**Hydraulic jack plate for large outboards**

**Who and why**
- Owners of fast fishing and bay boats want to raise the engine for shallow water or speed, and lower it for grip, from the helm and under way.
- The plate bolts between transom and engine and moves the engine straight up and down.

**Must fit**
- BIA outboard bolt pattern on both faces: upper holes 327 mm apart, lower holes 251 mm, rows 203.2 mm apart, half-inch bolts.
- 12 V supply with a 40 A breaker. The boat has the helm switch and reversing relays, which feed two leads.

**Engine and loads**
- Up to 300 hp and 280 kg, centre of mass 350 mm behind its mounting face and 130 mm above its upper bolts.
- 5 kN of thrust, 650 mm below the upper bolts.

**Targets**
- Travel: at least 135 mm, with a solid stop at each end.
- Engine face 130 to 175 mm behind the transom.
- Full lift in 10 s or less.
- Moves up and down at full thrust.
- Stays where it is left, without power.
- Can be lowered without power, using an ordinary hand tool.
- Height readable at the transom to within 15 mm.
- The engine can't ride up out of the plate if the lifting connection comes loose.
- As few openings through the hull as possible.
- Lowered, no more than 520 mm wide and 460 mm high over everything.
- Mass up to 27 kg.

**Environment**
- Salt spray and sun; 0 to 60 °C.

**Volume and making**
- 1,500 a year.
- We have a general machine shop with milling, turning, grinding, sheet metal, welding and assembly. Regular suppliers cover castings, forgings, extrusions, mouldings, heat treatment, coatings and catalogue parts.

**Design reasoning**

**What the engine does to the plate**

The engine weighs 280 × 9.81 = 2.75 kN, but its weight is the small part of the problem. Weight and thrust both tip the engine the same way, top aft and bottom forward. The worst place is full lift, where the least guide is engaged. Thrust then acts about 411 mm below the middle of the guides, and the weight hangs about 414 mm behind the lifting axis: 5,000 × 0.411 + 2,750 × 0.414 = 3.2 kN·m. That moment sizes the guides, and their friction sizes the ram.

**Slide or arms**

Parallel arms would avoid long guides. With some 130 mm between pivots, though, they swing through 19 mm of setback over 135 mm of travel, and every pivot adds play. I choose a plate sliding between two rails, with the engine face 152.4 mm behind the transom and the same travel.

Rails above the slide would foul the engine's tilt tube and steering, so the guides reach down instead, 22 mm below the transom flanges. The slide is 403 mm tall, and at full lift about 236 mm of it is still guided. The peak load is 6 × 3.2 kN·m / 236², plus the direct thrust, or about 365 N/mm shared by two tongues. Each bears over 16.7 mm, so the pressure is about 11 MPa before the grease pockets are deducted. I line the grooves with greased acetal strips, so aluminium never runs on aluminium. A strip is pinned at its foot by the lower tie rod. A 40 K rise lengthens it about 1.4 mm more than the rail, and it has 1.8 mm free at the top.

The slide is 6061-T6 plate, 19 mm thick, with 14 mm tongues. At the end of the 3 mm root radius the stress is 183 × 9.35 / (14²/6) = 52 MPa. If the plate alone carried the whole moment through the upper bolt row, it would see about 155 MPa, against a yield near 275.

Each rail needs a transom flange, a web and a deep guide. Welding these from plate would soften the 6061 to a yield of roughly 105 MPa, and the groove's rear wall carries 65 even before the boat pounds. One extruded section, turned end for end, serves both hands. It is sawn, then the groove is milled to size, because an extruded slot won't hold the strip's fit. Two crossbars and two 10 mm tie rods join the rails.

**Where the pump goes**

A pump in the boat means two hoses through the hull and room for a reservoir. I put pump, reservoir, motor and ram in one unit between the rails, so only a cable enters. Motor and reservoir make a column about 245 mm tall. Under the ram it would hang some 130 mm below the rails and break the height limit, so it stands beside the ram. The ram's axis lies on the centreline of the lower crossbar, which therefore isn't twisted.

**Sizing the ram**

At full lift the guides react with two forces that total about 41 kN. With greased friction near 0.12, the ram must push about 2.75 + 0.12 × 41 = 7.7 kN. A 32 mm bore at 11.8 MPa gives 804 mm² × 11.8 = 9.5 kN, which copes with friction up to (9.5 − 2.75) / 41 = 0.16. With 48 mm less of the slide guided, the two forces would total 53 kN, and the ram could stall at 0.13. A 40 mm bore would need less pressure, but its 192 cm³ would take 11.7 s from the same pump, even without slip.

The 32 mm bore takes 123 cm³. A gerotor of 0.28 cm³ a turn at 3,500 rpm delivers 16.4 cm³/s, so the lift takes 7.5 s without slip. I estimate 10 to 17% slip, which makes it 8.3 to 9 s. Shaft power at the relief setting is 11.8 MPa × 16.4 cm³/s = 194 W. At about 65% efficiency, a bought reversible 300 W motor then draws about 25 A.

**Holding, lowering and getting home**

Reversing the motor reverses the flow. Two spring-loaded balls trap the oil on both sides of the piston. A shuttle between them, pushed by pump pressure, lifts the ball on the return side, and springs centre it when the pump stops. Separate relief valves limit lifting and lowering, and two more vent oil that warms while trapped. The reservoir's air takes up the rod's 38 cm³.

For a dead battery there is a slotted release screw. Three turns open both sides of the piston to the reservoir, and a 0.5 mm² groove limits the sinking speed. A circlip keeps the screw in.

**Making it at 1,500 a year**

- The housing is A356, gravity die cast. Its passages and bowl would waste most of a billet. It has 2° of draft, 2 mm of stock on machined faces, straight drilled passages with plugs, and 30° lead-ins for the O-rings. The plain barrel sees about 44 MPa with 16 MPa of trapped oil.
- The clevis is investment cast stainless, milled between its lugs and drilled through both in line.
- The valve body and pump cover are milled from ductile iron, with ground running faces. Two dowels align them, so their holes need a position of 0.012 mm.
- The rotors are sintered and ground. The pump shaft is case hardened and ground.
- The rod is ground 316 bar. Piston, cap, valve seats, plugs and screws are turned.
- Crossbars and stop blocks are sawn from stock bar. Scale and pointer are laser cut.
- Motor, seals, balls, screens, plugs and fasteners are bought in standard sizes.

The slide also has a spare pair of 13.5 mm holes and two 3.3 mm holes.

**Putting it together**

A burst would drop the engine, so each machined housing is first proved with oil at 20 MPa, a quarter above the most it can trap. Its passage plugs are in, and test plugs close the other openings. One that leaks or cracks is scrapped.

Valves, rotors and cover close up as a unit, which is screwed to the reservoir floor over two O-rings. The ram goes in with its cap, then the release screw, motor base and motor. The actuator is bolted to the lower crossbar and the slide is hung on the ram by its cross bolt. The left rail, with its strip and nipple fitted, goes on first, then the upper crossbar and the right rail. Tie rods, pointer and cable finish it. Oil goes in with the ram raised, before the fill plug.

**Against the brief**

- Bolt pattern: met on both faces, with 13.5 mm holes 327 and 251 mm apart, in rows 203.2 mm apart.
- Engine and thrust: to be tested under load. By calculation the slide sees about 155 MPa, the rail's groove wall 65, and the lower crossbar 87 at the ram's full push, all well under yield. These sums leave out pounding, fatigue and the housing's drilled crossings, and the strips' 11 MPa isn't yet set against creep at 60 °C. All of these must be worked out before release.
- Travel: met, 152.4 mm. The piston stops on the bore's floor and on the cap.
- Setback: met, 152.4 mm.
- Lift time: 8.3 to 9 s estimated, to be tested. It depends on 0.01 mm of play at the rotor tips, which needs form-ground, paired lobes. That process isn't arranged yet.
- Moving at full thrust: to be tested, and only with greased guides. Above a friction of about 0.16 the ram may not reach the top unless the helmsman throttles back, which would miss the brief. The friction of worn, salty guides must be measured, and if it comes near that figure, the guided length or the ram's force must grow.
- Holding without power: provided by the two balls; leakage to be tested.
- Lowering without power: missed so far. The release screw faces the transom, 55 mm away, so it needs an offset screwdriver, and an arm reaching down past the clevis could be crushed as the engine sinks. The screw must be moved to where a straight screwdriver turns it from outside the plate. It crosses two oil passages that run side by side, so their new course through the casting has to be worked out first. Access and the sinking time, an estimated 4 to 6 s before guide friction, are then to be tested.
- Height reading: met, with marks every 12.7 mm.
- Engine captive: missed until the jolt is known. A block beside each rail meets the upper tie rod 11 mm beyond normal travel. A 10 mm rod across 373 mm bends easily: one block, 109 mm from the nearer rail, would bend plain 316 at about 0.3 kN. The rail's wall is only 19 mm thick there, so the strength comes from better steel and not from a thicker rod. In strain-hardened 316, with a yield of 600 MPa and the blocks' middles 13.5 mm from the rails, the rod holds 2 × 600 × 98 mm³ / 13.5 = 8.7 kN before it bends, three times the engine's weight. But a loose engine can gather speed over 163 mm, and the force of that jolt has to be worked out, then tried.
- Hull openings: met, one cable.
- Supply: 12 V, two leads, about 25 A; current to be tested.
- Size: met, 466 mm over the tie rods and 434 mm high.
- Mass: to be checked again. It is about 26 kg as modelled, which leaves about 1 kg for oil, grease and cable.
- Salt, sun and temperature: to be tested. The housing has no anode and must get one, the acetal strips need a grade that withstands sunlight, and cold oil at the pump inlet needs a trial at 0 °C.
- Volume: the processes suit 1,500 a year; not costed.

One more weak spot remains. The slide has 0.4 mm of play at each edge until the tie rod nuts draw the rails in. The torque that takes up this play without binding the slide has still to be found.

The model that follows doesn't yet have the moved release screw, the anode or a tie rod sized for the jolt. All three hold up its release.

design.py (build123d, millimetres) builds the pieces and their assembly, and ends with product, the parts list, where each made piece names the folder of its shop programs. Its other words: bodies: what moves as one, the first standing still; joins: how the copies of a body hold; joints: a tree, each at 0 in the pose drawn; holds_by: the pair that keeps a setting, or hand, or load; stops: copies that meet at the end of a range; couples: gears, screws, belts and cables; followers: pushed along until they touch; springs: their two ends; cables: drawn only; order: each copy with the way it comes from, and how far; show: about six seconds of the product at work; stands: false if it is held, hung or bolted down; mounted: what a wall, door or bench holds; in_place: wound, tied or threaded where it sits; carries: the load of its use; yearly: how many are made in a year; spec: the ratings, loads, sizes and flows of such a product; tolerances: datums, sizes and fits that matter, by piece. Part 1 of 2:

FILE: design.py
"""Hydraulic jack plate: two rails on the transom guide an engine plate, which a self-contained ram lifts."""
from math import acos, atan2, copysign, cos, hypot, radians, sin, sqrt, tan

from build123d import *


# Both faces mate with the BIA outboard bolt pattern, for half-inch bolts
UPPER_X, LOWER_X, ROW_GAP, MOUNT_D = 163.5, 125.5, 203.2, 13.5
STROKE = 152.4
SETBACK = 152.4

# Rails: x from the middle of the product, y from the transom
RAIL_X, FLANGE_Z, FLANGE_T, WEB_T = 211.5, (22, 371.5), 16, 15  # the guides reach below the flanges, to hold more of the slide at full lift
FLANGE_X, LOBE_X, LOBE_Z, FLANGE_R = 145.5, 108, (65.5, 167.5), 18
TRANSOM_ROW, SPOT_Z, SPOT_D = 121, (69.5, 196.5, 285.5), 5
GUIDE_X, HORN_Z = (186.5, 224.5), 417.5
GUIDE_Y, HORN_Y, HORN_R, ROOT_R = (110, 166), 104, 11, 6
SLOPE = tan(radians(12))  # top edges rise toward the engine
RECESS_Y, RECESS_Z, RECESS_DEPTH, RECESS_R = (34, 90), (122, 317), 6, 16
SEAT_D, SEAT_X = 24, 216.5  # spot faces for the tie rod nuts
NIPPLE_Z, NIPPLE_WELL_D, NIPPLE_X = 252, 16, 215.5
WEB_X = RAIL_X - WEB_T

# Slide plate and what it carries
SLIDE_X, SLIDE_TOP, SLIDE_R, ENGINE_ROW = 203.2, 434, 3, 185
SLIDE_H, SLIDE_T, TONGUE_T, TONGUE_X, TONGUE_R = 403, 19, 14, 182.5, 3
SPARE_X, SPARE_Z = 31, 182
SENDER_X, SENDER_Z, SENDER_D = 98, (414, 426.5), 3.3
BLOCK_X, BLOCK_Z, BLOCK_W, BLOCK_H, BLOCK_T = 173, 161, 22, 72, 19  # close to the rails, where the tie rod bends least
BLOCK_SCREWS, BLIND_TAP = (-22, 22), 12.5
SCALE_X, SCALE_ZERO, SCALE_W, SCALE_T, SCALE_END = 94.5, 384, 19, 0.8, 10.5
TICK_STEP, TICK_L, TICK_W, TICK_DEPTH = 12.7, (11, 6), 1, 0.3
PIN_Z, PIN_D, LUG_X, LUG_R, CLEVIS_Z = 400, 12.2, (9, 15.5), 14, (-26, 31.5)
CLEVIS_T, CLEVIS_HEEL, CLEVIS_SCREWS, CAST_GAP = 12, 4, (-12, 17), 17
SLIDE_Y = SETBACK - SLIDE_T
GROOVE_Y = SLIDE_Y + TONGUE_T / 2

# Bearing strips and their grooves
GROOVE_W, GROOVE_X, GROOVE_TOP, THROAT_W, THROAT_X = 22, 207.5, 421, 16, 204.5
STRIP_PLAY, SLIDE_PLAY, EDGE_PLAY, GREASE_D = 0.1, 0.3, 0.4, 4  # the tie rod nuts draw the play at the edges in
STRIP_Z, STRIP_FOOT, STRIP_GROWTH, CHANNEL_R = 2, 22, 1.8, 5  # the lower tie rod pins the solid foot; the top has room to grow by 45 K
GREASE_STEP, GREASE_DEPTH, GREASE_POCKET = 60, 1, 12  # five pockets in each flank, fed by a groove in the floor
STRIP_L, STRIP_T = GROOVE_TOP - STRIP_GROWTH - STRIP_Z, GROOVE_X - GUIDE_X[0]
CHANNEL_W, CHANNEL_FLOOR = TONGUE_T + SLIDE_PLAY, GROOVE_X - SLIDE_X - EDGE_PLAY
GREASE_Y = [NIPPLE_Z - STRIP_Z + k * GREASE_STEP for k in range(-2, 3)]

# Crossbars, tie rods and pointer
SEAT_Z, BAR_H, BAR_HOLE, TOP_BAR, TOP_BAR_Z, TIE_D = 112.5, 50.8, 13, 19.05, 361, 10
RAM_Y, TOP_BAR_Y, BAR_T, BAR_TAP, TOP_BAR_TAP, TIE_L, TIE_THREAD = 88, 37.5, 25.4, 27, 22, 466, 25
TIES = [(119, 365.5), (GROOVE_Y, 15)]  # the lower one passes through the strips
POINTER_W, POINTER_T, POINTER_TAIL, POINTER_KNEE, POINTER_GAP, POINTER_HOLE = 16, 2, 8, 12, 2, 6.6
BAR_Z, POINTER_Z, STRIP_PIN = SEAT_Z - BAR_H / 2, TOP_BAR_Z + TOP_BAR / 2, TIES[1][1] - STRIP_Z
POINTER_L, POINTER_H = SLIDE_Y - SCALE_T - POINTER_GAP - TOP_BAR_Y, SCALE_ZERO - POINTER_Z - POINTER_T / 2
POINTER_RISE = atan2(POINTER_H, POINTER_L - POINTER_KNEE)

# Actuator housing: origin on the ram's axis, in the face that stands on the lower crossbar
DRAFT, STOCK = 2, 2
BARREL_TOP, BARREL_STEP, BARREL_END, BARREL_W, BARREL_R = 207.5, (110.5, 115), 9.5, (47, 50), (13, 10)
RIB_X, RIB_T, GALLERY_RIB, WEB_HALF, FOOT_D, PLINTH_X = (-28, 33), 4.5, 16, 7, 32, -118.5
MOTOR_X, DECK_Z, DECK_T, DECK_W, DECK_R = -77, 90, 18.5, 86, 11
BOWL_R, BOWL_KNEE, BOWL_END = 42, 17, (20, 5)
TAB_X, TAB_Z, TAB_Y, TAB_R = (-118, -37), (-51, 11), -24, 9
PAD_Y, PAD_X, PAD_Z = -45, (-90, -80, -58), (20.5, 76.5)
BOSS_X, BOSS_Y, BOSS_W, BOSS_H, BLANK_Z, BLANK_D = -33.5, -33, 23.5, 44, 31, 17.5
EJECTOR_MARKS = [(-71.5, PAD_Y, 40.5, 10), (-9, -BARREL_W[0] / 2, 71, 8), (BOSS_X, BOSS_Y - 1, BLANK_Z, 11)]
EAR_CREASE = [(-106, 0), (-105, 1.5), (-92, 0)]  # beside the front motor screw: x, depth
MOTOR_SCREWS = [(-33, -33), (33, 33)]
BOLT_CORNER_R = 40  # the rear left corner of the flanges lets the engine's lower bolt and nut pass
# Bores and oil passages
BORE_D, BORE_FLOOR, SUMP_D, SUMP_Z = 32, 15.6, 24, 8
CAP_THREAD, CAP_PITCH, CAP_TAP, MOUTH_D, MOUTH_DEPTH, PORT_DEPTH = 36, 1.5, 18.5, 37.4, 3.4, 22.5
LEAD_ANGLE, CAP_LEAD, NECK_LEAD = 30, 38.8, 13.5  # a lead-in starts wider than its O-ring
TANK_D, TANK_FLOOR, PUMP_TURN = 70, 26, 60
FILL_Z, FILL_SEAT = 80.5, 15  # filled to this hole with the ram up, 115 cm3 of air take the 38 cm3 of the rod at 0.5 bar
OIL_Z, RETURN_Z, GALLERY_X, PASSAGE_PLUG, SMALL_D = 11, 13, -21.2, (8, 1, 10), 3  # plug: thread, pitch, depth tapped
DRAIN, OUTLET_SEAL = Vector(MOTOR_X + TANK_D / 2 - SMALL_D, 0, TANK_FLOOR), (7, 1.15)
# Manual release, each bore as diameter and depth: the mouth takes a DIN 472 ring, the chamber crosses the lifting passage,
# the throat drains to the reservoir, and the nose bore meets the rod side's passage
RELEASE_MOUTH, RELEASE_WELL, RELEASE_TAP, RELEASE_CHAMBER, RELEASE_THROAT, RELEASE_NOSE = (17, 2.8), (16, 10.3), (12, 21), (11, 28.5), (8.5, 34.7), (6, 43)
CLIP_D, CLIP_T, CLIP_W, CLIP_EDGE, RELEASE_TURNS = 17.8, 1, 2.1, 1.2, 3
NOSE_LEAD, METER_W, METER_DEPTH = 8, 1, 0.5

# Ram
ROD_D, ROD_TOP, CAP_D, CAP_H = 17.9, 15, 46, 5.5
PISTON_D, PISTON_H, PISTON_GROOVE = 31.9, 16, (27.1, 4)  # groove: diameter, width
STUD_D, STUD_PITCH, STUD_L, NECK_D, NECK_L, NECK_BORE = 12, 1.25, 15, 10.4, 2.2, 12.8
CAP_NECK, CAP_GRIP, CAP_NOSE, CAP_BORE = 33.5, 16, 28, 18
GLAND, GLAND_Z, WIPER_GROOVE, WIPER_LIP = (22, 3.3), -6, (24, 3.6), (21, 1.2)  # each: diameter, width
SPANNER_R, PISTON_SPANNER_R, SPANNER_D, SPANNER_DEPTH = 16, 10, 4, 3
WIPER_Z = CAP_H - WIPER_LIP[1] - WIPER_GROOVE[1]
CAP_L = BARREL_TOP - BORE_FLOOR - PISTON_H - STROKE
ROD_Z = SEAT_Z + BORE_FLOOR + PISTON_H
EYE_Z = PIN_Z - ROD_Z

# Motor and its base
BASE_H, BASE_BULGE, MOTOR_FLANGE, CAN_D, CAN_TOP, CAN_CAP = 25, 2, 11, 76, 124.5, 7
BASE_BORE, SPIGOT_H, SPIGOT_PLAY, FACE_GROOVE = 62, 3, 0.1, (75, 2.6, 1.5)  # groove: mean diameter, width, depth
SHAFT_D, MOTOR_SHAFT, TANG_W, TANG_L, GROMMET = 8, 27, 3, 8, (-22, -6)

# Gerotor pump, 0.28 cm3 a turn: at 3500 rpm with warm oil it slips 10% at 7 MPa and 17% at 12, so that the lift takes 8.3 to 9 s
LOBES, LOBE_CIRCLE, LOBE_R, ECCENTRIC, ROTOR_D, ROTOR_H, ROOT_CIRCLE = 7, 10, 3, 0.8, 24, 4, 8.8
TIP_PLAY, END_PLAY, RIM_PLAY, SHAFT_PLAY = 0.01, 0.015, 0.04, 0.02
FLAT_X, FLAT_TOP, COUPLING_D, SLOT_W = 3.3, 4.5, 12, 3.6
JOURNAL_D, JOURNAL_L, JOURNAL_DEPTH, OIL_GROOVE, VENT_Z = 6, 7.5, 10.5, 1.5, 19  # the lower bearing, which drains past a pump screw
COVER_L, COVER_W, COVER_H, COVER_SCREW_Y, COVER_TAP = 52, 42, 14, 17, 7.5
PUMP_SCREW_X, DOWELS, DOWEL_D, DOWEL_L, DOWEL_ZONE = (-21.5, 20), [(-12, -12), (15, 9)], 3, 10, 0.012  # uneven, so that pump and cover each fit one way only
# Valve body: shuttle and holding valves along y, relief valves at +x, suction valves at -x
BODY_X, BODY_Y, BODY_H, BODY_PLAY, VALVE_Z, NOTCH_D = 26, 30, 28, 0.2, 10, 8
PORT_Y, PORT_D, KIDNEY_ANGLE, KIDNEY_DEPTH, OUTLET_Y, SCREEN = 7.5, 2.5, 100, 2, 17.5, (9, 2)
SHUTTLE_D, SHUTTLE_HALF, SHUTTLE_TRAVEL, SHUTTLE_PLAY, PUSH_PIN, PUSH_PIN_Y, VALVE_PLAY = 8, 4, 2, 0.02, 1.5, 12.4, 0.05
SEAT_BORE, SEAT_Y, SEAT_LAND, SEAT_EDGE, SEAT_HOLE, NOSE_D, CAGE_D, CROSS_D = 10, 10, 14.6, 14, 3.2, 7, (6.2, 8.5), 2.5
PLUG_Y, PLUG_THREAD, PLUG_HEAD, PLUG_PIN, PLUG_DEPTH, PLUG_DRILL_Y = 21, 12, (15, 2.5), 1.6, 10.5, 15.5
BALL_D, CHAMBER_D, CHAMBER_X, CHAMBER_TAP, HOLLOW_L = 4, 5, 9, 11.5, 6
INLET_D, INLET_OFFSET = 2, 1.4  # two holes behind each suction ball reach outside its spring, so that closed coils can't shut them
SMALL_GROOVE = (1.15, 2)  # depth and width for a 1.5 mm cord
# Place along y and seat, under 21 N of spring: the pump lifts with 12 MPa and lowers with 8.4; warm trapped oil vents at 16 under the piston and 12 above it
RELIEF_SEATS = {-PORT_Y: 1.5, PORT_Y: 1.8, -OUTLET_Y: 1.3, OUTLET_Y: 1.5}
CHECK_SPRING = dict(wire=0.2, outer=3.4, active_coils=6, free_length=5.5, fitted_length=4.5)  # a suction ball lifts at 0.16 bar
RELIEF_SPRING = dict(wire=0.8, outer=4.5, active_coils=5, free_length=8.8, fitted_length=7.5)
CENTRING_SPRING = dict(wire=0.4, outer=4.4, active_coils=3, free_length=7, fitted_length=4.7)  # the pair returns the shuttle with 5.3 N, still 2.1 as the ball seats
SCREEN_SEAT = SCREEN[0] - 0.1
SPRING_WELL, SPRING_FLOOR = 4.6, SHUTTLE_HALF + CENTRING_SPRING["fitted_length"]
NOSE_Y, CAGE_Y = SHUTTLE_HALF + SHUTTLE_TRAVEL, PLUG_Y - 0.2  # the plug keeps the seat in without crushing it
CHAMBERS = [(-1, s * PORT_Y) for s in (-1, 1)] + [(1, y) for y in RELIEF_SEATS]
FLOOR_HOLES = [(-1, s * PORT_Y, VALVE_Z + k * INLET_OFFSET, INLET_D) for s in (-1, 1) for k in (-1, 1)] + [(1, y, VALVE_Z, seat) for y, seat in RELIEF_SEATS.items()]
COUPLING_TOP = DECK_Z + BASE_H - MOTOR_SHAFT + TANG_L - 0.5 - TANK_FLOOR - BODY_H

# Places and ways to face
RIGHT, LEFT, FRONT, REAR = Rot(0, 90, 0), Rot(0, -90, 0), Rot(90, 0, 0), Rot(-90, 0, 0)
SIDES = {-1: LEFT, 1: RIGHT}
ENDS = {-1: FRONT, 1: REAR}
ON_BASE = (Align.CENTER, Align.CENTER, Align.MIN)
FILL_HOLE = Pos(MOTOR_X - DECK_W / 2, 0, FILL_Z) * LEFT
PUMP_IN_HOUSING = Pos(MOTOR_X, 0, TANK_FLOOR) * Rot(0, 0, PUMP_TURN)
UP_PORT, DOWN_PORT = [(PUMP_IN_HOUSING * Pos(0, s * OUTLET_Y)).position for s in (-1, 1)]
PUMP_SCREWS = [(PUMP_IN_HOUSING * Pos(x, 0)).position for x in PUMP_SCREW_X]
NOTCH = (PUMP_IN_HOUSING.inverse() * Pos(DRAIN)).position
RELEASE_HOLE = Pos(BOSS_X, BOSS_Y, OIL_Z) * FRONT
GALLERY = Vector(GALLERY_X, DOWN_PORT.Y, 0)
RIM = GALLERY.normalized() * (BORE_D / 2) + Vector(0, 0, BARREL_TOP - PORT_DEPTH + 3)
GALLERY_TOP = GALLERY + Vector(0, 0, RIM.Z - (GALLERY.length - BORE_D / 2))
# Oil passages: mouth, end, and the drills that follow each other; stepped ones are plugged
PASSAGES = [
    (Vector(PLINTH_X, UP_PORT.Y, OIL_Z), Vector(-SUMP_D / 4, UP_PORT.Y, OIL_Z), (7, 5)),
    (Vector(PLINTH_X, DOWN_PORT.Y, RETURN_Z), GALLERY + Vector(0, 0, RETURN_Z), (7, 5)),
    (GALLERY, GALLERY_TOP + Vector(0, 0, 2), (7, 6, 5)),
    (RIM, GALLERY_TOP, (SMALL_D,)),
    *[(p, Vector(p.X, p.Y, z), (SMALL_D,)) for p, z in ((UP_PORT, OIL_Z), (DOWN_PORT, RETURN_Z))],
    (DRAIN, Vector(BOSS_X, 0, OIL_Z), (SMALL_D,)),
]
PLUGGED = [Plane(mouth, z_dir=mouth - end).location for mouth, end, drills in PASSAGES if len(drills) > 1]

# Outlines: corners as (u, v) or (u, v, radius)
RAIL_SECTION = [
    (LOBE_X - STOCK, 0, 0.5), (RAIL_X, 0, 1), (RAIL_X, GUIDE_Y[0], ROOT_R), (GUIDE_X[1], GUIDE_Y[0], 2), (GUIDE_X[1], GUIDE_Y[1], 2),
    (GUIDE_X[0], GUIDE_Y[1], 2), (GUIDE_X[0], GROOVE_Y + THROAT_W / 2, 1), (THROAT_X, GROOVE_Y + THROAT_W / 2, 0.5),
    (THROAT_X, GROOVE_Y - THROAT_W / 2, 0.5), (GUIDE_X[0], GROOVE_Y - THROAT_W / 2, 1), (GUIDE_X[0], GUIDE_Y[0], 2),
    (WEB_X, GUIDE_Y[0], ROOT_R), (WEB_X, FLANGE_T, ROOT_R), (LOBE_X - STOCK, FLANGE_T, 0.5)]
FLANGE_BACK = FLANGE_T + ROOT_R
RAIL_H = HORN_Z + (GUIDE_Y[1] - HORN_Y) * SLOPE
RAIL_SIDE = [
    (0, FLANGE_Z[0]), (FLANGE_BACK, FLANGE_Z[0]), (GUIDE_Y[0], 0), (GUIDE_Y[1], 0), (GUIDE_Y[1], RAIL_H), (HORN_Y, HORN_Z, ROOT_R),
    (HORN_Y, FLANGE_Z[1] + (HORN_Y - FLANGE_BACK) * SLOPE, HORN_R), (FLANGE_BACK, FLANGE_Z[1], HORN_R), (0, FLANGE_Z[1])]
FLANGE_EDGE = [(x, z, FLANGE_R) for x, z in (
    (FLANGE_X, FLANGE_Z[0]), (FLANGE_X, LOBE_Z[0]), (LOBE_X, LOBE_Z[0]), (LOBE_X, LOBE_Z[1]), (FLANGE_X, LOBE_Z[1]), (FLANGE_X, FLANGE_Z[1]))]
RECESS = [(RECESS_Y[i], RECESS_Z[k] + (RECESS_Y[i] - RECESS_Y[0]) * SLOPE, RECESS_R) for i, k in ((0, 0), (1, 0), (1, 1), (0, 1))]
TRANSOM_HOLES = [(LOWER_X, TRANSOM_ROW), (UPPER_X, TRANSOM_ROW + ROW_GAP)]
RAIL_BOLTS = [(RAM_Y, BAR_Z, BAR_HOLE), (TOP_BAR_Y, TOP_BAR_Z, 10.5), *[(y, z, TIE_D + 0.5) for y, z in TIES]]
ENGINE_HOLES = [(s * x, z) for s in (-1, 1) for x, z in ((LOWER_X, ENGINE_ROW), (UPPER_X, ENGINE_ROW + ROW_GAP), (SPARE_X, SPARE_Z))]
SLIDE_SCREWS = {10: [(0, PIN_Z + z) for z in CLEVIS_SCREWS], 6: [(s * BLOCK_X, BLOCK_Z + z) for s in SIDES for z in BLOCK_SCREWS]}
SLIDE_EDGE = [(-SLIDE_X, SLIDE_TOP - SLIDE_H, SLIDE_R), (-SLIDE_X, SLIDE_TOP, SLIDE_R), (SLIDE_X, SLIDE_TOP, SLIDE_R), (SLIDE_X, SLIDE_TOP - SLIDE_H, SLIDE_R)]
TICKS = [(-k * TICK_STEP, TICK_L[k % 2]) for k in range(round(STROKE / TICK_STEP) + 1)]


def rounded(corners):
    """A face from corners, each with its own radius."""
    outline = Face(Wire.make_polygon([c[:2] for c in corners]))
    for u, v, r in (c for c in corners if len(c) == 3):
        outline = outline.fillet_2d(r, [outline.vertices().sort_by_distance((u, v, 0))[0]])
    return outline if outline.normal_at().Z > 0 else -outline


def turned(profile):
    """A solid of revolution about z from (diameter, z) corners."""
    with BuildPart() as part:
        with BuildSketch(Plane.XZ):
            add(rounded([(d / 2, z) for d, z in profile]))
        revolve(axis=Axis.Z)
    return part.part


def bore(d, depth, point=False):
    """What a drill takes out below z = 0, with or without its point."""
    return turned([(0, STOCK), (d, STOCK), (d, -depth), (0, -depth - point * 0.3 * d)])


def cut(tool, *places):
    with Locations(*places):
        add(tool, mode=Mode.SUBTRACT)


def tapped(d, pitch, depth):
    """A blind tapped hole, drilled two pitches deeper than its thread."""
    return bore(d, depth) + bore(d - pitch, depth + 2 * pitch, True)


def lead_in(mouth, d, depth=0.0):
    """The cone that eases an O-ring into a bore, from a step at that depth."""
    end = -depth - (mouth - d) / 2 / tan(radians(LEAD_ANGLE))
    return turned([(0, -depth), (mouth, -depth), (d, end), (0, end)])


def groove(d, size, z):
    """An O-ring groove (bottom diameter, width) about z, in a face of diameter d, going down."""
    return [(d, z + size[1] / 2), (size[0], z + size[1] / 2), (size[0], z - size[1] / 2), (d, z - size[1] / 2)]


def small_groove(bore_d):
    return bore_d - 2 * SMALL_GROOVE[0], SMALL_GROOVE[1]


def seated(hole):
    """How far a valve ball's centre stands off the rim of a hole."""
    return sqrt(BALL_D**2 - hole**2) / 2


# Frame

def make_right_rail():
    with BuildPart() as rail:
        with BuildSketch():
            add(rounded(RAIL_SECTION))
        extrude(amount=RAIL_H)
        with BuildSketch(Plane.YZ):
            add(rounded(RAIL_SIDE))
        extrude(amount=GUIDE_X[1], mode=Mode.INTERSECT)
        with BuildSketch(Plane.XZ):
            with Locations((0, FLANGE_Z[0])):
                Rectangle(WEB_X - ROOT_R, FLANGE_Z[1] - FLANGE_Z[0], align=Align.MIN)
            add(rounded([(RAIL_X, FLANGE_Z[0]), *FLANGE_EDGE, (RAIL_X, FLANGE_Z[1])]), mode=Mode.SUBTRACT)
        extrude(amount=-FLANGE_T, mode=Mode.SUBTRACT)
        with BuildSketch(Plane.YZ.offset(RAIL_X)):
            add(rounded(RECESS))
        extrude(amount=-RECESS_DEPTH, mode=Mode.SUBTRACT)
        with BuildSketch(Plane.YZ.offset(GUIDE_X[0])):
            with Locations((GROOVE_Y, (GROOVE_TOP - GROOVE_W) / 2)):
                SlotOverall(GROOVE_TOP + GROOVE_W, GROOVE_W, rotation=90)
        extrude(amount=GROOVE_X - GUIDE_X[0], mode=Mode.SUBTRACT)
        cut(bore(MOUNT_D, FLANGE_T), *[Pos(x, 0, z) * FRONT for x, z in TRANSOM_HOLES])
        cut(turned([(0, 0), (SPOT_D, 0), (0, -SPOT_D / 2)]), *[Pos(UPPER_X, 0, z) * FRONT for z in SPOT_Z])
        for y, z, d in RAIL_BOLTS:
            cut(bore(d, GUIDE_X[1] - GUIDE_X[0]), Pos(GUIDE_X[1], y, z) * RIGHT)
        cut(bore(SEAT_D, GUIDE_X[1] - SEAT_X), *[Pos(GUIDE_X[1], y, z) * RIGHT for y, z in TIES])
        cut(bore(NIPPLE_WELL_D, GUIDE_X[1] - NIPPLE_X) + bore(6, GUIDE_X[1] - GROOVE_X), Pos(GUIDE_X[1], GROOVE_Y, NIPPLE_Z) * RIGHT)
    return rail.part


def make_left_rail():
    return mirror(make_right_rail(), Plane.YZ)

def make_strip():
    """Lies along y from its lower end, with its back on z = 0."""
    width = GROOVE_W - STRIP_PLAY
    with BuildPart() as strip:
        with BuildSketch():
            Rectangle(width, STRIP_L - width / 2, align=(Align.CENTER, Align.MIN))
            with Locations((0, STRIP_L - width / 2)):
                Circle(width / 2)
        extrude(amount=STRIP_T)
        floor = Plane.XY.offset(CHANNEL_FLOOR)
        with BuildSketch(floor), Locations((0, STRIP_FOOT)):
            RectangleRounded(CHANNEL_W, STRIP_L, CHANNEL_R, align=(Align.CENTER, Align.MIN))
        extrude(amount=STRIP_T, mode=Mode.SUBTRACT)
        with BuildSketch(floor), Locations(*[(0, y) for y in GREASE_Y]):
            SlotOverall(CHANNEL_W + 2 * GREASE_DEPTH, GREASE_POCKET)
        extrude(amount=GREASE_POCKET, mode=Mode.SUBTRACT)
        with BuildSketch(floor):
            with Locations(*[(0, y) for y in GREASE_Y]):
                SlotOverall(CHANNEL_W - GREASE_DEPTH, GREASE_D)
            with Locations((0, NIPPLE_Z - STRIP_Z)):
                SlotCenterToCenter(GREASE_Y[-1] - GREASE_Y[0], GREASE_D, rotation=90)
        extrude(amount=-GREASE_DEPTH, mode=Mode.SUBTRACT)
        cut(bore(GREASE_D, STRIP_T), Pos(0, NIPPLE_Z - STRIP_Z, STRIP_T))
        cut(bore(TIE_D + 0.2, STRIP_T), Pos(0, STRIP_PIN, STRIP_T))
    return strip.part


def make_slide():
    """Its face toward the transom lies on y = 0."""
    with BuildPart() as slide:
        with BuildSketch(Plane.XZ):
            add(rounded(SLIDE_EDGE))
        extrude(amount=-SLIDE_T)
        with BuildSketch(), Locations(*[(s * (TONGUE_X + SLIDE_T), TONGUE_T + SLIDE_T) for s in SIDES]):
            RectangleRounded(2 * SLIDE_T, 2 * SLIDE_T, TONGUE_R)
        extrude(amount=SLIDE_TOP, mode=Mode.SUBTRACT)
        cut(bore(MOUNT_D, SLIDE_T), *[Pos(x, 0, z) * FRONT for x, z in ENGINE_HOLES])
        cut(bore(SENDER_D, SLIDE_T), *[Pos(SENDER_X, 0, z) * FRONT for z in SENDER_Z])
        for d, places in SLIDE_SCREWS.items():
            with Locations(*[Pos(x, SLIDE_T, z) * REAR for x, z in places]):
                CounterSinkHole(1.1 * d / 2, 2.24 * d / 2, counter_sink_angle=90)
    return slide.part


def make_lower_crossbar():
    with BuildPart() as bar:
        Box(2 * WEB_X, BAR_T, BAR_H)
        cut(bore(BAR_HOLE, BAR_T), Pos(0, -BAR_T / 2, 0) * FRONT)
        cut(bore(PIN_D, BAR_T), Pos(MOTOR_X, -BAR_T / 2, 0) * FRONT)
        cut(tapped(12, 1.75, BAR_TAP), *[Pos(s * WEB_X, 0, 0) * way for s, way in SIDES.items()])
    return bar.part


def make_upper_crossbar():
    with BuildPart() as bar:
        Box(2 * WEB_X, TOP_BAR, TOP_BAR)
        cut(tapped(10, 1.5, TOP_BAR_TAP), *[Pos(s * WEB_X, 0, 0) * way for s, way in SIDES.items()])
        cut(tapped(6, 1, BLIND_TAP), Pos(SCALE_X, 0, TOP_BAR / 2))
    return bar.part


def make_tie_rod():
    with BuildPart() as rod:
        Cylinder(TIE_D / 2, TIE_L)
        chamfer(rod.edges().filter_by(GeomType.CIRCLE), 1)
    return rod.part


def make_stop_block():
    """Meets the upper tie rod if the slide is lifted with its cross bolt out. Its screwed face lies on z = 0."""
    with BuildPart() as block:
        Box(BLOCK_W, BLOCK_H, BLOCK_T, align=(Align.CENTER, Align.CENTER, Align.MAX))
        cut(tapped(6, 1, BLIND_TAP), *[Pos(0, y) for y in BLOCK_SCREWS])
    return block.part


def make_clevis_casting(stock=0.0):
    """The cross bolt lies on x; the back faces +y."""
    reach = SLIDE_Y - RAM_Y
    heel = reach - CLEVIS_HEEL
    with BuildPart() as clevis:
        with BuildSketch(Plane.YZ):
            Circle(LUG_R)
            with BuildLine() as flanks:
                for z, way in zip(CLEVIS_Z, (-1, 1)):
                    tangent = atan2(z, heel) + way * acos(LUG_R / hypot(heel, z))
                    Polyline((LUG_R * cos(tangent), LUG_R * sin(tangent)), (heel, z), (reach + stock, z))
            add(rounded([(v.X, v.Y) for v in sorted(flanks.vertices(), key=lambda v: atan2(v.Y, v.X))]))
        extrude(amount=LUG_X[1], both=True)
        with BuildSketch():
            with Locations((0, reach - CLEVIS_T)):
                RectangleRounded(CAST_GAP, 2 * reach, 2, align=(Align.CENTER, Align.MAX))
        extrude(amount=reach, both=True, mode=Mode.SUBTRACT)
        fillet([e for x in (0, -1) for e in clevis.faces().sort_by(Axis.X)[x].edges() if e.center().Y < reach + stock - 0.1], 1.5)
    return clevis.part


def make_clevis():
    """The gap is milled to the rod's size, so that the cross bolt clamps the rod between the lugs."""
    with BuildPart() as clevis:
        add(make_clevis_casting())
        Box(2 * LUG_X[0], 2 * LUG_R + 2, 4 * LUG_R, mode=Mode.SUBTRACT)
        cut(bore(PIN_D, 2 * LUG_X[1]), Pos(LUG_X[1], 0, 0) * RIGHT)
        cut(bore(10, CLEVIS_T), *[Pos(0, SLIDE_Y - RAM_Y, z) * REAR for z in CLEVIS_SCREWS])
    return clevis.part


def make_scale():
    """The zero tick lies on y = 0."""
    with BuildPart() as plate:
        with BuildSketch():
            with Locations((0, -STROKE / 2)):
                Rectangle(SCALE_W, STROKE + 2 * SCALE_END)
        extrude(amount=SCALE_T)
        with BuildSketch(Plane.XY.offset(SCALE_T)):
            for y, length in TICKS:
                with Locations((1 - SCALE_W / 2, y)):
                    Rectangle(length, TICK_W, align=(Align.MIN, Align.CENTER))
        extrude(amount=-TICK_DEPTH, mode=Mode.SUBTRACT)
    return plate.part


def make_pointer():
    """Bent up over the tie rod; its tip reads the scale."""
    t = POINTER_T
    with BuildPart() as pointer:
        with BuildSketch(Plane.YZ):
            add(rounded([(-POINTER_TAIL, 0), (POINTER_KNEE, 0, 2 * t), (POINTER_L, POINTER_H), (POINTER_L - t * sin(POINTER_RISE), POINTER_H + t * cos(POINTER_RISE)),
                         (POINTER_KNEE - t * tan(POINTER_RISE / 2), t, t), (-POINTER_TAIL, t)]))
        extrude(amount=POINTER_W / 2, both=True)
        Hole(POINTER_HOLE / 2)
    return pointer.part


# Actuator

def barrel_section(width, radius, ribs=True):
    """A rounded square whose sides lean in from the parting on y = 0; its left rib holds the oil gallery."""
    half, slope = width / 2, tan(radians(DRAFT))
    front = [(half, 0), (half, -half, radius), (-half, -half, radius), (-half, 0)]
    rear = [(-half, half, radius), (half, half, radius)]
    if ribs:
        front = [(RIB_X[1], 0), (RIB_X[1], -RIB_T, 1.5), (half, -RIB_T - 0.3, 3), *front[1:3], (-half, -RIB_T - 0.2, 1.5), (RIB_X[0], -RIB_T, 1), (RIB_X[0], 0)]
        rear = [(RIB_X[0], GALLERY_RIB, 3), (radius - half, half, radius), rear[1], (half, RIB_T + 0.3, 3), (RIB_X[1], RIB_T, 1.5)]
    return rounded([(x - copysign(y * slope, x), y, *r) for x, y, *r in front + rear])


def slab(x, z, front, rear, radius=0.0, parting=0.0):
    """A drafted block that stands out from the parting to both sides."""
    corners = [(x[i], z[k], radius)[:3 if radius else 2] for i, k in ((0, 0), (1, 0), (1, 1), (0, 1))]
    with BuildPart() as block:
        outline = Plane.XZ.offset(-parting) * rounded(corners)
        for reach in (front, -rear):
            if reach:
                extrude(outline, amount=reach, taper=DRAFT)
    return block.part


def make_housing_casting():
    top, deck, sole, tab_back = BARREL_TOP + STOCK, DECK_Z + STOCK, -STOCK - 1, STOCK - BAR_T / 2
    with BuildPart() as casting:
        # Cylinder barrel, joined by a web to the reservoir bowl
        lower, upper = [barrel_section(w, r) for w, r in zip(BARREL_W, BARREL_R)]
        extrude(Pos(0, 0, BARREL_END) * barrel_section(BARREL_W[0], BARREL_R[0], False), amount=TANK_FLOOR - BARREL_END)
        fillet(casting.edges().group_by(Axis.Z)[0], 6)
        extrude(Pos(0, 0, deck - 1) * lower, amount=BARREL_STEP[0] - deck + 1)
        loft([Pos(0, 0, z) * outline for z, outline in zip(BARREL_STEP, (lower, upper))])
        extrude(Pos(0, 0, BARREL_STEP[1]) * upper, amount=top - BARREL_STEP[1])
        with BuildSketch(Plane.XY.offset(TANK_FLOOR)) as web:
            add(lower)
            with Locations((MOTOR_X, 0)):
                Circle(BOWL_R)
                Rectangle(-MOTOR_X, 2 * WEB_HALF, align=(Align.MIN, Align.CENTER))
            fillet([v for v in web.vertices() if abs(abs(v.Y) - WEB_HALF) < 0.01], 3)
        extrude(amount=deck - 1 - TANK_FLOOR)
        with BuildSketch(Plane.XZ):
            add(rounded([(MOTOR_X, BOWL_END[1]), (MOTOR_X - BOWL_END[0], BOWL_END[1]), (MOTOR_X - BOWL_R, BOWL_KNEE, 9), (MOTOR_X - BOWL_R, TANK_FLOOR), (MOTOR_X, TANK_FLOOR)]))
        revolve(axis=Axis((MOTOR_X, 0, 0), (0, 0, 1)))
        # Plinth that holds the oil passages, and the flange for the motor
        add(slab((0, RIB_X[1]), (sole, TANK_FLOOR), RIB_T, RIB_T))
        add(slab((PLINTH_X, 0), (sole, TANK_FLOOR + 1), FOOT_D / 2, GALLERY_RIB + 5))
        with Locations((0, 0, sole)):
            Cylinder(FOOT_D / 2, BORE_FLOOR, align=ON_BASE)
        flange = slab((MOTOR_X - DECK_W / 2, MOTOR_X + DECK_W / 2), (DECK_Z - DECK_T - 1, deck + 1), DECK_W / 2, DECK_W / 2)
        for sx, sy in ((-1, -1), (1, -1), (1, 1), (-1, 1)):
            corner = flange.edges().filter_by(Axis.Z).sort_by_distance((MOTOR_X + sx * DECK_W, sy * DECK_W, DECK_Z))[0]
            flange = flange.fillet(BOLT_CORNER_R if sx < sy else DECK_R, [corner])
        add(flange)
        extrude(Pos(0, -DECK_W / 2, deck + 1) * rounded(EAR_CREASE), amount=-2 * DECK_T, mode=Mode.SUBTRACT)
        # Front pad, bolting tab and release valve boss
        pad = [(PAD_X[0], PAD_Z[1]), (PAD_X[2], PAD_Z[1]), (PAD_X[2], PAD_Z[0]), (PAD_X[1], PAD_Z[0])]
        root = [(PAD_X[0] - 1, PAD_Z[1] + 1), (PAD_X[2] + 1, PAD_Z[1] + 1), (PAD_X[2] + 1, BOWL_END[1]), (PAD_X[1] + 2, BOWL_END[1])]
        loft([Plane.XZ.offset(-y) * rounded(outline) for y, outline in ((PAD_Y, pad), (TAB_Y + 1, root))])
        add(slab(TAB_X, TAB_Z, tab_back - TAB_Y, 0, TAB_R, tab_back))
        add(slab((PAD_X[1] + 4, PAD_X[2]), (-STOCK, TAB_Z[1]), 2.5, 0, 2, TAB_Y + 1))
        boss = (BOSS_X - BOSS_W / 2 - 1, BOSS_X + BOSS_W / 2 + 1)
        add(slab(boss, (-STOCK - 0.5, BOSS_H + 1), -BOSS_Y - 5, 0, 9))
        add(slab(boss, (-STOCK - 0.5, BLANK_Z), -BOSS_Y, 0, 9))
        extrude(Plane.XZ.offset(WEB_HALF) * Pos(BOSS_X, BLANK_Z) * Face(Wire.make_circle(BLANK_D / 2 + 1)), amount=-BOSS_Y - WEB_HALF + 1, taper=DRAFT)
        # Draft on the top, the notch that sits on the crossbar, and the ejector marks
        add(slab((2 * MOTOR_X, DECK_W), (-DECK_W, top), DECK_W, DECK_W), mode=Mode.INTERSECT)
        with BuildSketch(Plane.YZ):
            add(rounded([(tab_back, -STOCK), (DECK_W, -STOCK), (DECK_W, TAB_Z[0] - 1), (tab_back - 1, TAB_Z[0] - 1)]))
        extrude(amount=2 * DECK_W, both=True, mode=Mode.SUBTRACT)
        for x, y, z, d in EJECTOR_MARKS:
            cut(bore(d, 0.4), Pos(x, y, z) * FRONT)
    return casting.part


def make_housing():
    with BuildPart() as housing:
        add(make_housing_casting())
        for place, size, align in (((0, 0, BARREL_TOP), (DECK_W, DECK_W, DECK_T), ON_BASE),
                                   ((RIB_X[0] - 0.5, 0, DECK_Z), (2 * DECK_W, 2 * DECK_W, DECK_T), (Align.MAX, Align.CENTER, Align.MIN)),
                                   ((MOTOR_X, -BAR_T / 2, 0), (3 * DECK_W, DECK_W, DECK_W), (Align.CENTER, Align.MIN, Align.MAX))):
            with Locations(place):
                Box(*size, align=align, mode=Mode.SUBTRACT)
        core = CAP_THREAD - CAP_PITCH
        cut(turned([(0, 0), (MOUTH_D, 0), (MOUTH_D, -MOUTH_DEPTH), (CAP_THREAD, -MOUTH_DEPTH), (CAP_THREAD, -CAP_TAP), (core, -CAP_TAP), (core, -PORT_DEPTH),
                    (BORE_D + 2, -PORT_DEPTH), (BORE_D, -PORT_DEPTH - 1), (BORE_D, BORE_FLOOR - BARREL_TOP), (SUMP_D, BORE_FLOOR - BARREL_TOP),
                    (SUMP_D, SUMP_Z - BARREL_TOP), (0, SUMP_Z - BARREL_TOP)]) + lead_in(CAP_LEAD, MOUTH_D), Pos(0, 0, BARREL_TOP))
        cut(bore(TANK_D, DECK_Z - TANK_FLOOR), Pos(MOTOR_X, 0, DECK_Z))
        cut(bore(10, DECK_T) + bore(FILL_SEAT, 1), FILL_HOLE)
        cut(bore(6, DECK_T + STOCK), *[Pos(MOTOR_X + x, y, DECK_Z) for x, y in MOTOR_SCREWS])
        cut(tapped(5, 0.8, BLIND_TAP), *[Pos(p) for p in PUMP_SCREWS])
        cut(bore(*OUTLET_SEAL), Pos(UP_PORT), Pos(DOWN_PORT))
        cut(bore(PIN_D, -TAB_Y), Pos(MOTOR_X, TAB_Y, -BAR_H / 2) * FRONT)
        for size in (RELEASE_MOUTH, RELEASE_WELL, RELEASE_TAP, RELEASE_CHAMBER, RELEASE_THROAT, (*RELEASE_NOSE, True)):
            cut(bore(*size), RELEASE_HOLE)
        cut(lead_in(RELEASE_MOUTH[0], RELEASE_WELL[0], RELEASE_MOUTH[1]), RELEASE_HOLE)
        cut(lead_in(NOSE_LEAD, RELEASE_NOSE[0], RELEASE_THROAT[1]), RELEASE_HOLE)
        with Locations(RELEASE_HOLE * Pos(0, 0, -CLIP_EDGE)):
            Cylinder(CLIP_D / 2, CLIP_T + 0.1, align=(Align.CENTER, Align.CENTER, Align.MAX), mode=Mode.SUBTRACT)
        for mouth, end, drills in PASSAGES:
            for k, d in enumerate(drills, 1):
                cut(bore(d, (end - mouth).length * k / len(drills), True), Plane(mouth, z_dir=mouth - end).location)
        cut(bore(PASSAGE_PLUG[0], PASSAGE_PLUG[2]), *PLUGGED)
    return housing.part


# Turned profiles: (diameter, z), from the end that is cut first
ROD = [(STUD_D - 2, -STUD_L), (STUD_D, 1 - STUD_L), (STUD_D, -NECK_L), (NECK_D, -NECK_L), (NECK_D, 0), (ROD_D - 1.4, 0), (ROD_D, 2),
       (ROD_D, EYE_Z + ROD_TOP - 1), (ROD_D - 2, EYE_Z + ROD_TOP)]
PISTON = [(PISTON_D - 1, 0), (PISTON_D, -0.5), *groove(PISTON_D, PISTON_GROOVE, -PISTON_H / 2), (PISTON_D, 0.5 - PISTON_H), (PISTON_D - 1, -PISTON_H)]
CAP = [(CAP_NOSE - 1, -CAP_L), (CAP_NOSE, 0.5 - CAP_L), (CAP_NOSE, -CAP_GRIP), (CAP_THREAD - 2, -CAP_GRIP), (CAP_THREAD, 1 - CAP_GRIP),
       (CAP_THREAD, -MOUTH_DEPTH), (CAP_NECK, -MOUTH_DEPTH), (CAP_NECK, 0), (CAP_D, 0), (CAP_D, CAP_H - 3.5), (CAP_D - 7, CAP_H)]
SPOOL_D, BALANCING_GROOVE = SHUTTLE_D - SHUTTLE_PLAY, (7, 1)  # it seals by its fit, with no O-ring to hold it off centre
SHUTTLE = [(PUSH_PIN, PUSH_PIN_Y), (PUSH_PIN, SHUTTLE_HALF), (SPOOL_D, SHUTTLE_HALF), *groove(SPOOL_D, BALANCING_GROOVE, 0),
           (SPOOL_D, -SHUTTLE_HALF), (PUSH_PIN, -SHUTTLE_HALF), (PUSH_PIN, -PUSH_PIN_Y)]
SEAT_RING, SEAT_PORTS = (SEAT_Y + SEAT_LAND) / 2, ((NOSE_Y + 1 + SEAT_Y) / 2, OUTLET_Y)
SEAT = [(CAGE_D[1], CAGE_Y), (CAGE_D[1], SEAT_LAND), (SEAT_BORE - VALVE_PLAY, SEAT_LAND), *groove(SEAT_BORE - VALVE_PLAY, small_groove(SEAT_BORE), SEAT_RING),
        (SEAT_BORE - VALVE_PLAY, SEAT_Y), (NOSE_D, SEAT_Y), (NOSE_D, NOSE_Y + 1), (SEAT_BORE - VALVE_PLAY, NOSE_Y + 1), (SEAT_BORE - VALVE_PLAY, NOSE_Y)]
PLUG = [(PUSH_PIN, PLUG_Y - PLUG_PIN), (PUSH_PIN, PLUG_Y), (PLUG_THREAD - 1.4, PLUG_Y), (PLUG_THREAD, PLUG_Y + 0.7), (PLUG_THREAD, BODY_Y - NECK_L),
        (NECK_D, BODY_Y - NECK_L), (NECK_D, BODY_Y), (PLUG_HEAD[0], BODY_Y), (PLUG_HEAD[0], BODY_Y + PLUG_HEAD[1])]
HOLLOW_SCREW = [(4.6, 0), (6, 0.7), (6, HOLLOW_L)]
RELEASE_RING, RELEASE_HEAD, RELEASE_THREAD, NOSE_RING, RELEASE_TIP = -8, -9.8, (-11.8, -19.5), -37.9, (5.2, -39.7)

RELEASE_TOP, CONE_Z, CONE_D, CONE_L, STEM_D = -CLIP_EDGE - CLIP_T - RELEASE_TURNS, -RELEASE_CHAMBER[1], 9.6, 2, 7
HEAD_D, NOSE_STEM, PILOT_D, PILOT_END = RELEASE_WELL[0] - 0.1, RELEASE_NOSE[0] - 0.1, RELEASE_THROAT[0] - VALVE_PLAY, CONE_Z - RELEASE_TURNS - 1
RELEASE = [(RELEASE_TIP[0] - 0.6, RELEASE_TIP[1]), (RELEASE_TIP[0], RELEASE_TIP[1] + 0.3), *groove(RELEASE_TIP[0], small_groove(RELEASE_NOSE[0]), NOSE_RING)[:0:-1],
           (NOSE_STEM, NOSE_RING + SMALL_GROOVE[1] / 2), (NOSE_STEM, PILOT_END), (PILOT_D - 0.4, PILOT_END), (PILOT_D, PILOT_END + 0.2),
           *[(d, CONE_Z + (d - RELEASE_THROAT[0]) / 2) for d in (PILOT_D, CONE_D)], (CONE_D, CONE_Z + CONE_L), (STEM_D, CONE_Z + CONE_L), (STEM_D, RELEASE_THREAD[1]),
           (RELEASE_TAP[0] - 1.4, RELEASE_THREAD[1]), (RELEASE_TAP[0], RELEASE_THREAD[1] + 0.7), (RELEASE_TAP[0], RELEASE_THREAD[0]), (NECK_D, RELEASE_THREAD[0]),
           (NECK_D, RELEASE_HEAD), (HEAD_D, RELEASE_HEAD), *groove(HEAD_D, small_groove(RELEASE_WELL[0]), RELEASE_RING)[::-1], (HEAD_D, RELEASE_TOP)]
JOURNALS, SHOULDERS = (JOURNAL_D - SHAFT_PLAY, SHAFT_D - SHAFT_PLAY), (0.3, COVER_H + 0.1)
PUMP_SHAFT = [(JOURNAL_D - 0.6, -JOURNAL_L), (JOURNALS[0], 0.3 - JOURNAL_L), (JOURNALS[0], SHOULDERS[0]), (JOURNALS[1], SHOULDERS[0]), (JOURNALS[1], SHOULDERS[1]),
              (COUPLING_D, SHOULDERS[1]), (COUPLING_D, COUPLING_TOP)]
DRIVER_SLOT = (1.5, 1.5)  # width, depth


def bar_turned(profile):
    return turned([(0, profile[0][1]), *profile, (0, profile[-1][1])])


def slot(width, depth, z):
    with Locations((0, 0, z)):
        Box(CAP_D, width, 2 * depth, mode=Mode.SUBTRACT)


def make_rod():
    with BuildPart() as rod:
        add(bar_turned(ROD))
        cut(bore(PIN_D, ROD_D), Pos(ROD_D / 2, 0, EYE_Z) * RIGHT)
    return rod.part


def make_piston():
    with BuildPart() as piston:
        add(bar_turned(PISTON))
        cut(bore(STUD_D, PISTON_H) + bore(NECK_BORE, NECK_L) + lead_in(NECK_LEAD, NECK_BORE), Pos())
        cut(bore(SPANNER_D, SPANNER_DEPTH, True), *[Pos(s * PISTON_SPANNER_R, 0, -PISTON_H) * Rot(180, 0, 0) for s in (-1, 1)])
    return piston.part


def make_cap():
    with BuildPart() as cap:
        add(bar_turned(CAP))
        cut(bore(CAP_BORE, CAP_H + CAP_L) + bore(*WIPER_LIP), Pos(0, 0, CAP_H))
        with Locations((0, 0, WIPER_Z)):
            Cylinder(WIPER_GROOVE[0] / 2, WIPER_GROOVE[1], align=ON_BASE, mode=Mode.SUBTRACT)
        with Locations((0, 0, GLAND_Z)):
            Cylinder(GLAND[0] / 2, GLAND[1], mode=Mode.SUBTRACT)
        cut(bore(SPANNER_D, SPANNER_DEPTH, True), *[Pos(s * SPANNER_R, 0, CAP_H) for s in (-1, 1)])
    return cap.part


def base_outline():
    """A rounded square with bulging sides, shared by the motor's flange and its base."""
    half = DECK_W / 2 - BASE_BULGE
    with BuildSketch() as outline:
        with BuildLine():
            corners = [(half, half), (half, -half), (-half, -half), (-half, half)]
            for a, b in zip(corners, corners[1:] + corners[:1]):
                SagittaArc(a, b, BASE_BULGE)
        make_face()
        for x, y in corners:
            fillet(outline.vertices().sort_by_distance((x, y, 0))[0], BOLT_CORNER_R if x < y else DECK_R - 2)
    return outline.face()


def make_motor_base():
    mean, width, depth = FACE_GROOVE
    with BuildPart() as base:
        extrude(base_outline(), amount=BASE_H, dir=(0, 0, 1))
        Cylinder((TANK_D - SPIGOT_PLAY) / 2, SPIGOT_H, align=(Align.CENTER, Align.CENTER, Align.MAX))
        cut(bore(BASE_BORE, BASE_H + SPIGOT_H), Pos(0, 0, BASE_H))
        cut(turned([(mean - width, 0), (mean + width, 0), (mean + width, depth), (mean - width, depth)]), Pos(), Pos(0, 0, BASE_H - depth))
        cut(bore(6.6, BASE_H), *[Pos(x, y, BASE_H) for x, y in MOTOR_SCREWS])
    return base.part


def body_outline():
    """Its corners centre the pump in the reservoir's bore, under the motor."""
    with BuildSketch() as outline:
        Rectangle(2 * BODY_X, 2 * BODY_Y)
        Circle((TANK_D - BODY_PLAY) / 2, mode=Mode.INTERSECT)
    return outline.face()


def make_valve_body():
    """The notch in one corner leaves the manual release's drain open."""
    with BuildPart() as body:
        extrude(body_outline(), amount=BODY_H, dir=(0, 0, 1))
        cut(bore(NOTCH_D, BODY_H), Pos(NOTCH.X, NOTCH.Y, BODY_H))
        with BuildSketch(Plane.XY.offset(BODY_H)):
            for middle in (90, 270):
                with BuildLine(mode=Mode.PRIVATE) as kidney:
                    CenterArc((0, 0), PORT_Y, middle - KIDNEY_ANGLE / 2, KIDNEY_ANGLE)
                SlotArc(kidney.edge(), PORT_D)
        extrude(amount=-KIDNEY_DEPTH, mode=Mode.SUBTRACT)
        cut(bore(JOURNAL_D, JOURNAL_DEPTH), Pos(0, 0, BODY_H))
        cut(bore(OIL_GROOVE, BODY_H - VENT_Z), Pos(-JOURNAL_D / 2, 0, BODY_H))
        cut(bore(PORT_D, BODY_X), Pos(-BODY_X, 0, VENT_Z) * LEFT)
        cut(bore(5.5, BODY_H), *[Pos(x, 0, BODY_H) for x in PUMP_SCREW_X])
        cut(tapped(4, 0.7, COVER_TAP), *[Pos(0, s * COVER_SCREW_Y, BODY_H) for s in ENDS])
        cut(bore(DOWEL_D, DOWEL_L / 2 + 1, True), *[Pos(x, y, BODY_H) for x, y in DOWELS])
        cut(bore(SCREEN_SEAT, SCREEN[1]), *[Pos(-BODY_X, s * PORT_Y, VALVE_Z) * LEFT for s in ENDS])
        for s, way in ENDS.items():
            cut(bore(SHUTTLE_D, BODY_Y) + bore(SEAT_BORE, BODY_Y - NOSE_Y) + bore(PLUG_THREAD - 1, BODY_Y - PLUG_DRILL_Y)
                + bore(PLUG_THREAD, PLUG_DEPTH) + bore(NECK_BORE, NECK_L) + lead_in(NECK_LEAD, NECK_BORE)
                + lead_in(PLUG_THREAD - 1, SEAT_BORE, BODY_Y - PLUG_DRILL_Y), Pos(0, s * BODY_Y, VALVE_Z) * way)
            cut(bore(PORT_D, BODY_H - VALVE_Z), Pos(0, s * PORT_Y, BODY_H))
            cut(bore(SMALL_D, VALVE_Z), Pos(0, s * OUTLET_Y, 0) * Rot(180, 0, 0))
        cut(bore(6, CHAMBER_TAP) + bore(CHAMBER_D, BODY_X - CHAMBER_X), *[Pos(side * BODY_X, y, VALVE_Z) * SIDES[side] for side, y in CHAMBERS])
        for side, y, z, hole in FLOOR_HOLES:
            cut(bore(hole, CHAMBER_X), Pos(side * CHAMBER_X, y, z) * SIDES[side])
    return body.part


def make_pump_cover():
    with BuildPart() as cover:
        with BuildSketch():
            SlotOverall(COVER_L, COVER_W)
        extrude(amount=COVER_H)
        cut(bore(ROTOR_D, ROTOR_H + END_PLAY), Pos(ECCENTRIC, 0, 0) * Rot(180, 0, 0))
        Hole(SHAFT_D / 2)
        cut(bore(5.5, COVER_H), *[Pos(x, 0, COVER_H) for x in PUMP_SCREW_X])
        cut(bore(4.5, COVER_H), *[Pos(0, s * COVER_SCREW_Y, COVER_H) for s in ENDS])
        cut(bore(DOWEL_D, COVER_H), *[Pos(x, y, COVER_H) for x, y in DOWELS])
    return cover.part


def make_inner_rotor(height=ROTOR_H):
    """The trochoid that the outer rotor's lobes trace, as a chain of arcs."""
    points = []
    for t in (radians(a) for a in range(0, 363, 3)):
        centre = Vector(LOBE_CIRCLE * cos(t) + ECCENTRIC * cos(LOBES * t), LOBE_CIRCLE * sin(t) + ECCENTRIC * sin(LOBES * t))
        normal = centre + Vector(cos(LOBES * t), sin(LOBES * t)) * ECCENTRIC * (LOBES - 1)
        points.append(centre - normal.normalized() * (LOBE_R + TIP_PLAY))
    with BuildPart() as rotor:
        with BuildSketch():
            with BuildLine():
                for k in range(0, len(points) - 1, 2):
                    ThreePointArc(*points[k:k + 3])
            make_face()
            with BuildSketch(mode=Mode.SUBTRACT):
                Circle(SHAFT_D / 2)
                split(bisect_by=Plane.YZ.offset(FLAT_X), keep=Keep.BOTTOM)
        extrude(amount=height)
    return rotor.part


def make_outer_rotor(height=ROTOR_H, d=ROTOR_D - RIM_PLAY):
    with BuildPart() as rotor:
        with BuildSketch():
            Circle(d / 2)
            with BuildSketch(mode=Mode.SUBTRACT) as hollow:
                Circle(ROOT_CIRCLE)
                with PolarLocations(LOBE_CIRCLE, LOBES):
                    Circle(LOBE_R, mode=Mode.SUBTRACT)
                fillet(hollow.vertices(), 0.5)
        extrude(amount=height)
    return rotor.part


def make_pump_shaft():
    with BuildPart() as shaft:
        add(bar_turned(PUMP_SHAFT))
        with Locations((FLAT_X - SHAFT_PLAY, 0, 0)):
            Box(SHAFT_D, SHAFT_D, FLAT_TOP, align=(Align.MIN, Align.CENTER, Align.MIN), mode=Mode.SUBTRACT)
        slot(SLOT_W, TANG_L, COUPLING_TOP)
    return shaft.part


def make_shuttle():
    return bar_turned(SHUTTLE)


def make_valve_seat():
    """The cross hole in its nose breaks through the floor of the well, so that oil passes under the centring spring."""
    with BuildPart() as seat:
        add(bar_turned(SEAT))
        cut(bore(CAGE_D[0], PLUG_Y - SEAT_EDGE) + bore(SEAT_HOLE, PLUG_Y), Pos(0, 0, PLUG_Y))
        cut(bore(SPRING_WELL, SPRING_FLOOR), Rot(180, 0, 0))
        with Locations(*[Pos(0, 0, z) * REAR for z in SEAT_PORTS], Pos(0, 0, OUTLET_Y) * RIGHT):
            Hole(CROSS_D / 2)
    return seat.part


def make_valve_plug():
    with BuildPart() as plug:
        add(bar_turned(PLUG))
        slot(*DRIVER_SLOT, PLUG[-1][1])
    return plug.part


def make_hollow_screw():
    """Sets a relief spring, or seats a suction ball."""
    with BuildPart() as screw:
        add(bar_turned(HOLLOW_SCREW))
        Hole(PORT_D / 2)
        slot(*DRIVER_SLOT, HOLLOW_L)
    return screw.part


def make_release_screw():
    """Its cone shuts the lifting side and its nose the rod side; the pilot between them stays in the throat and meters by its groove."""
    with BuildPart() as screw:
        add(bar_turned(RELEASE))
        with BuildSketch(Plane.YZ.offset(PILOT_D / 2 - METER_DEPTH)), Locations((0, PILOT_END)):
            SlotOverall(2 * RELEASE_TURNS, METER_W, rotation=90)
        extrude(amount=METER_DEPTH, mode=Mode.SUBTRACT)
        slot(*DRIVER_SLOT, RELEASE_TOP)
    return screw.part


def make_spring(size):
    return ring(size["outer"] - 2 * size["wire"], size["outer"], size["fitted_length"])


def make_check_spring():
    return make_spring(CHECK_SPRING)


def make_relief_spring():
    return make_spring(RELIEF_SPRING)


def make_centring_spring():
    return make_spring(CENTRING_SPRING)


# Bought parts

def ring(inner, outer, height):
    return turned([(inner, 0), (outer, 0), (outer, height), (inner, height)])


def o_ring(inner, cord):
    return Torus((inner + cord) / 2, cord / 2)


def hexagon(flats, height):
    with BuildPart() as head:
        with BuildSketch():
            RegularPolygon(flats / 2, 6, major_radius=False)
        extrude(amount=height)
        add(bar_turned([(flats, 0), (1.2 * flats, flats / 14), (1.2 * flats, height - flats / 14), (flats, height)]), mode=Mode.INTERSECT)
    return head.part


def socket(part, flats, z, depth):
    return part - Pos(0, 0, z) * extrude(RegularPolygon(flats / 2, 6, major_radius=False), -depth)


def shank(d, length):
    return [(d - 1.2, -length), (d, 0.6 - length)]


def hex_bolt(d, length, flats, head):
    return hexagon(flats, head) + bar_turned([*shank(d, length), (d, 0)])
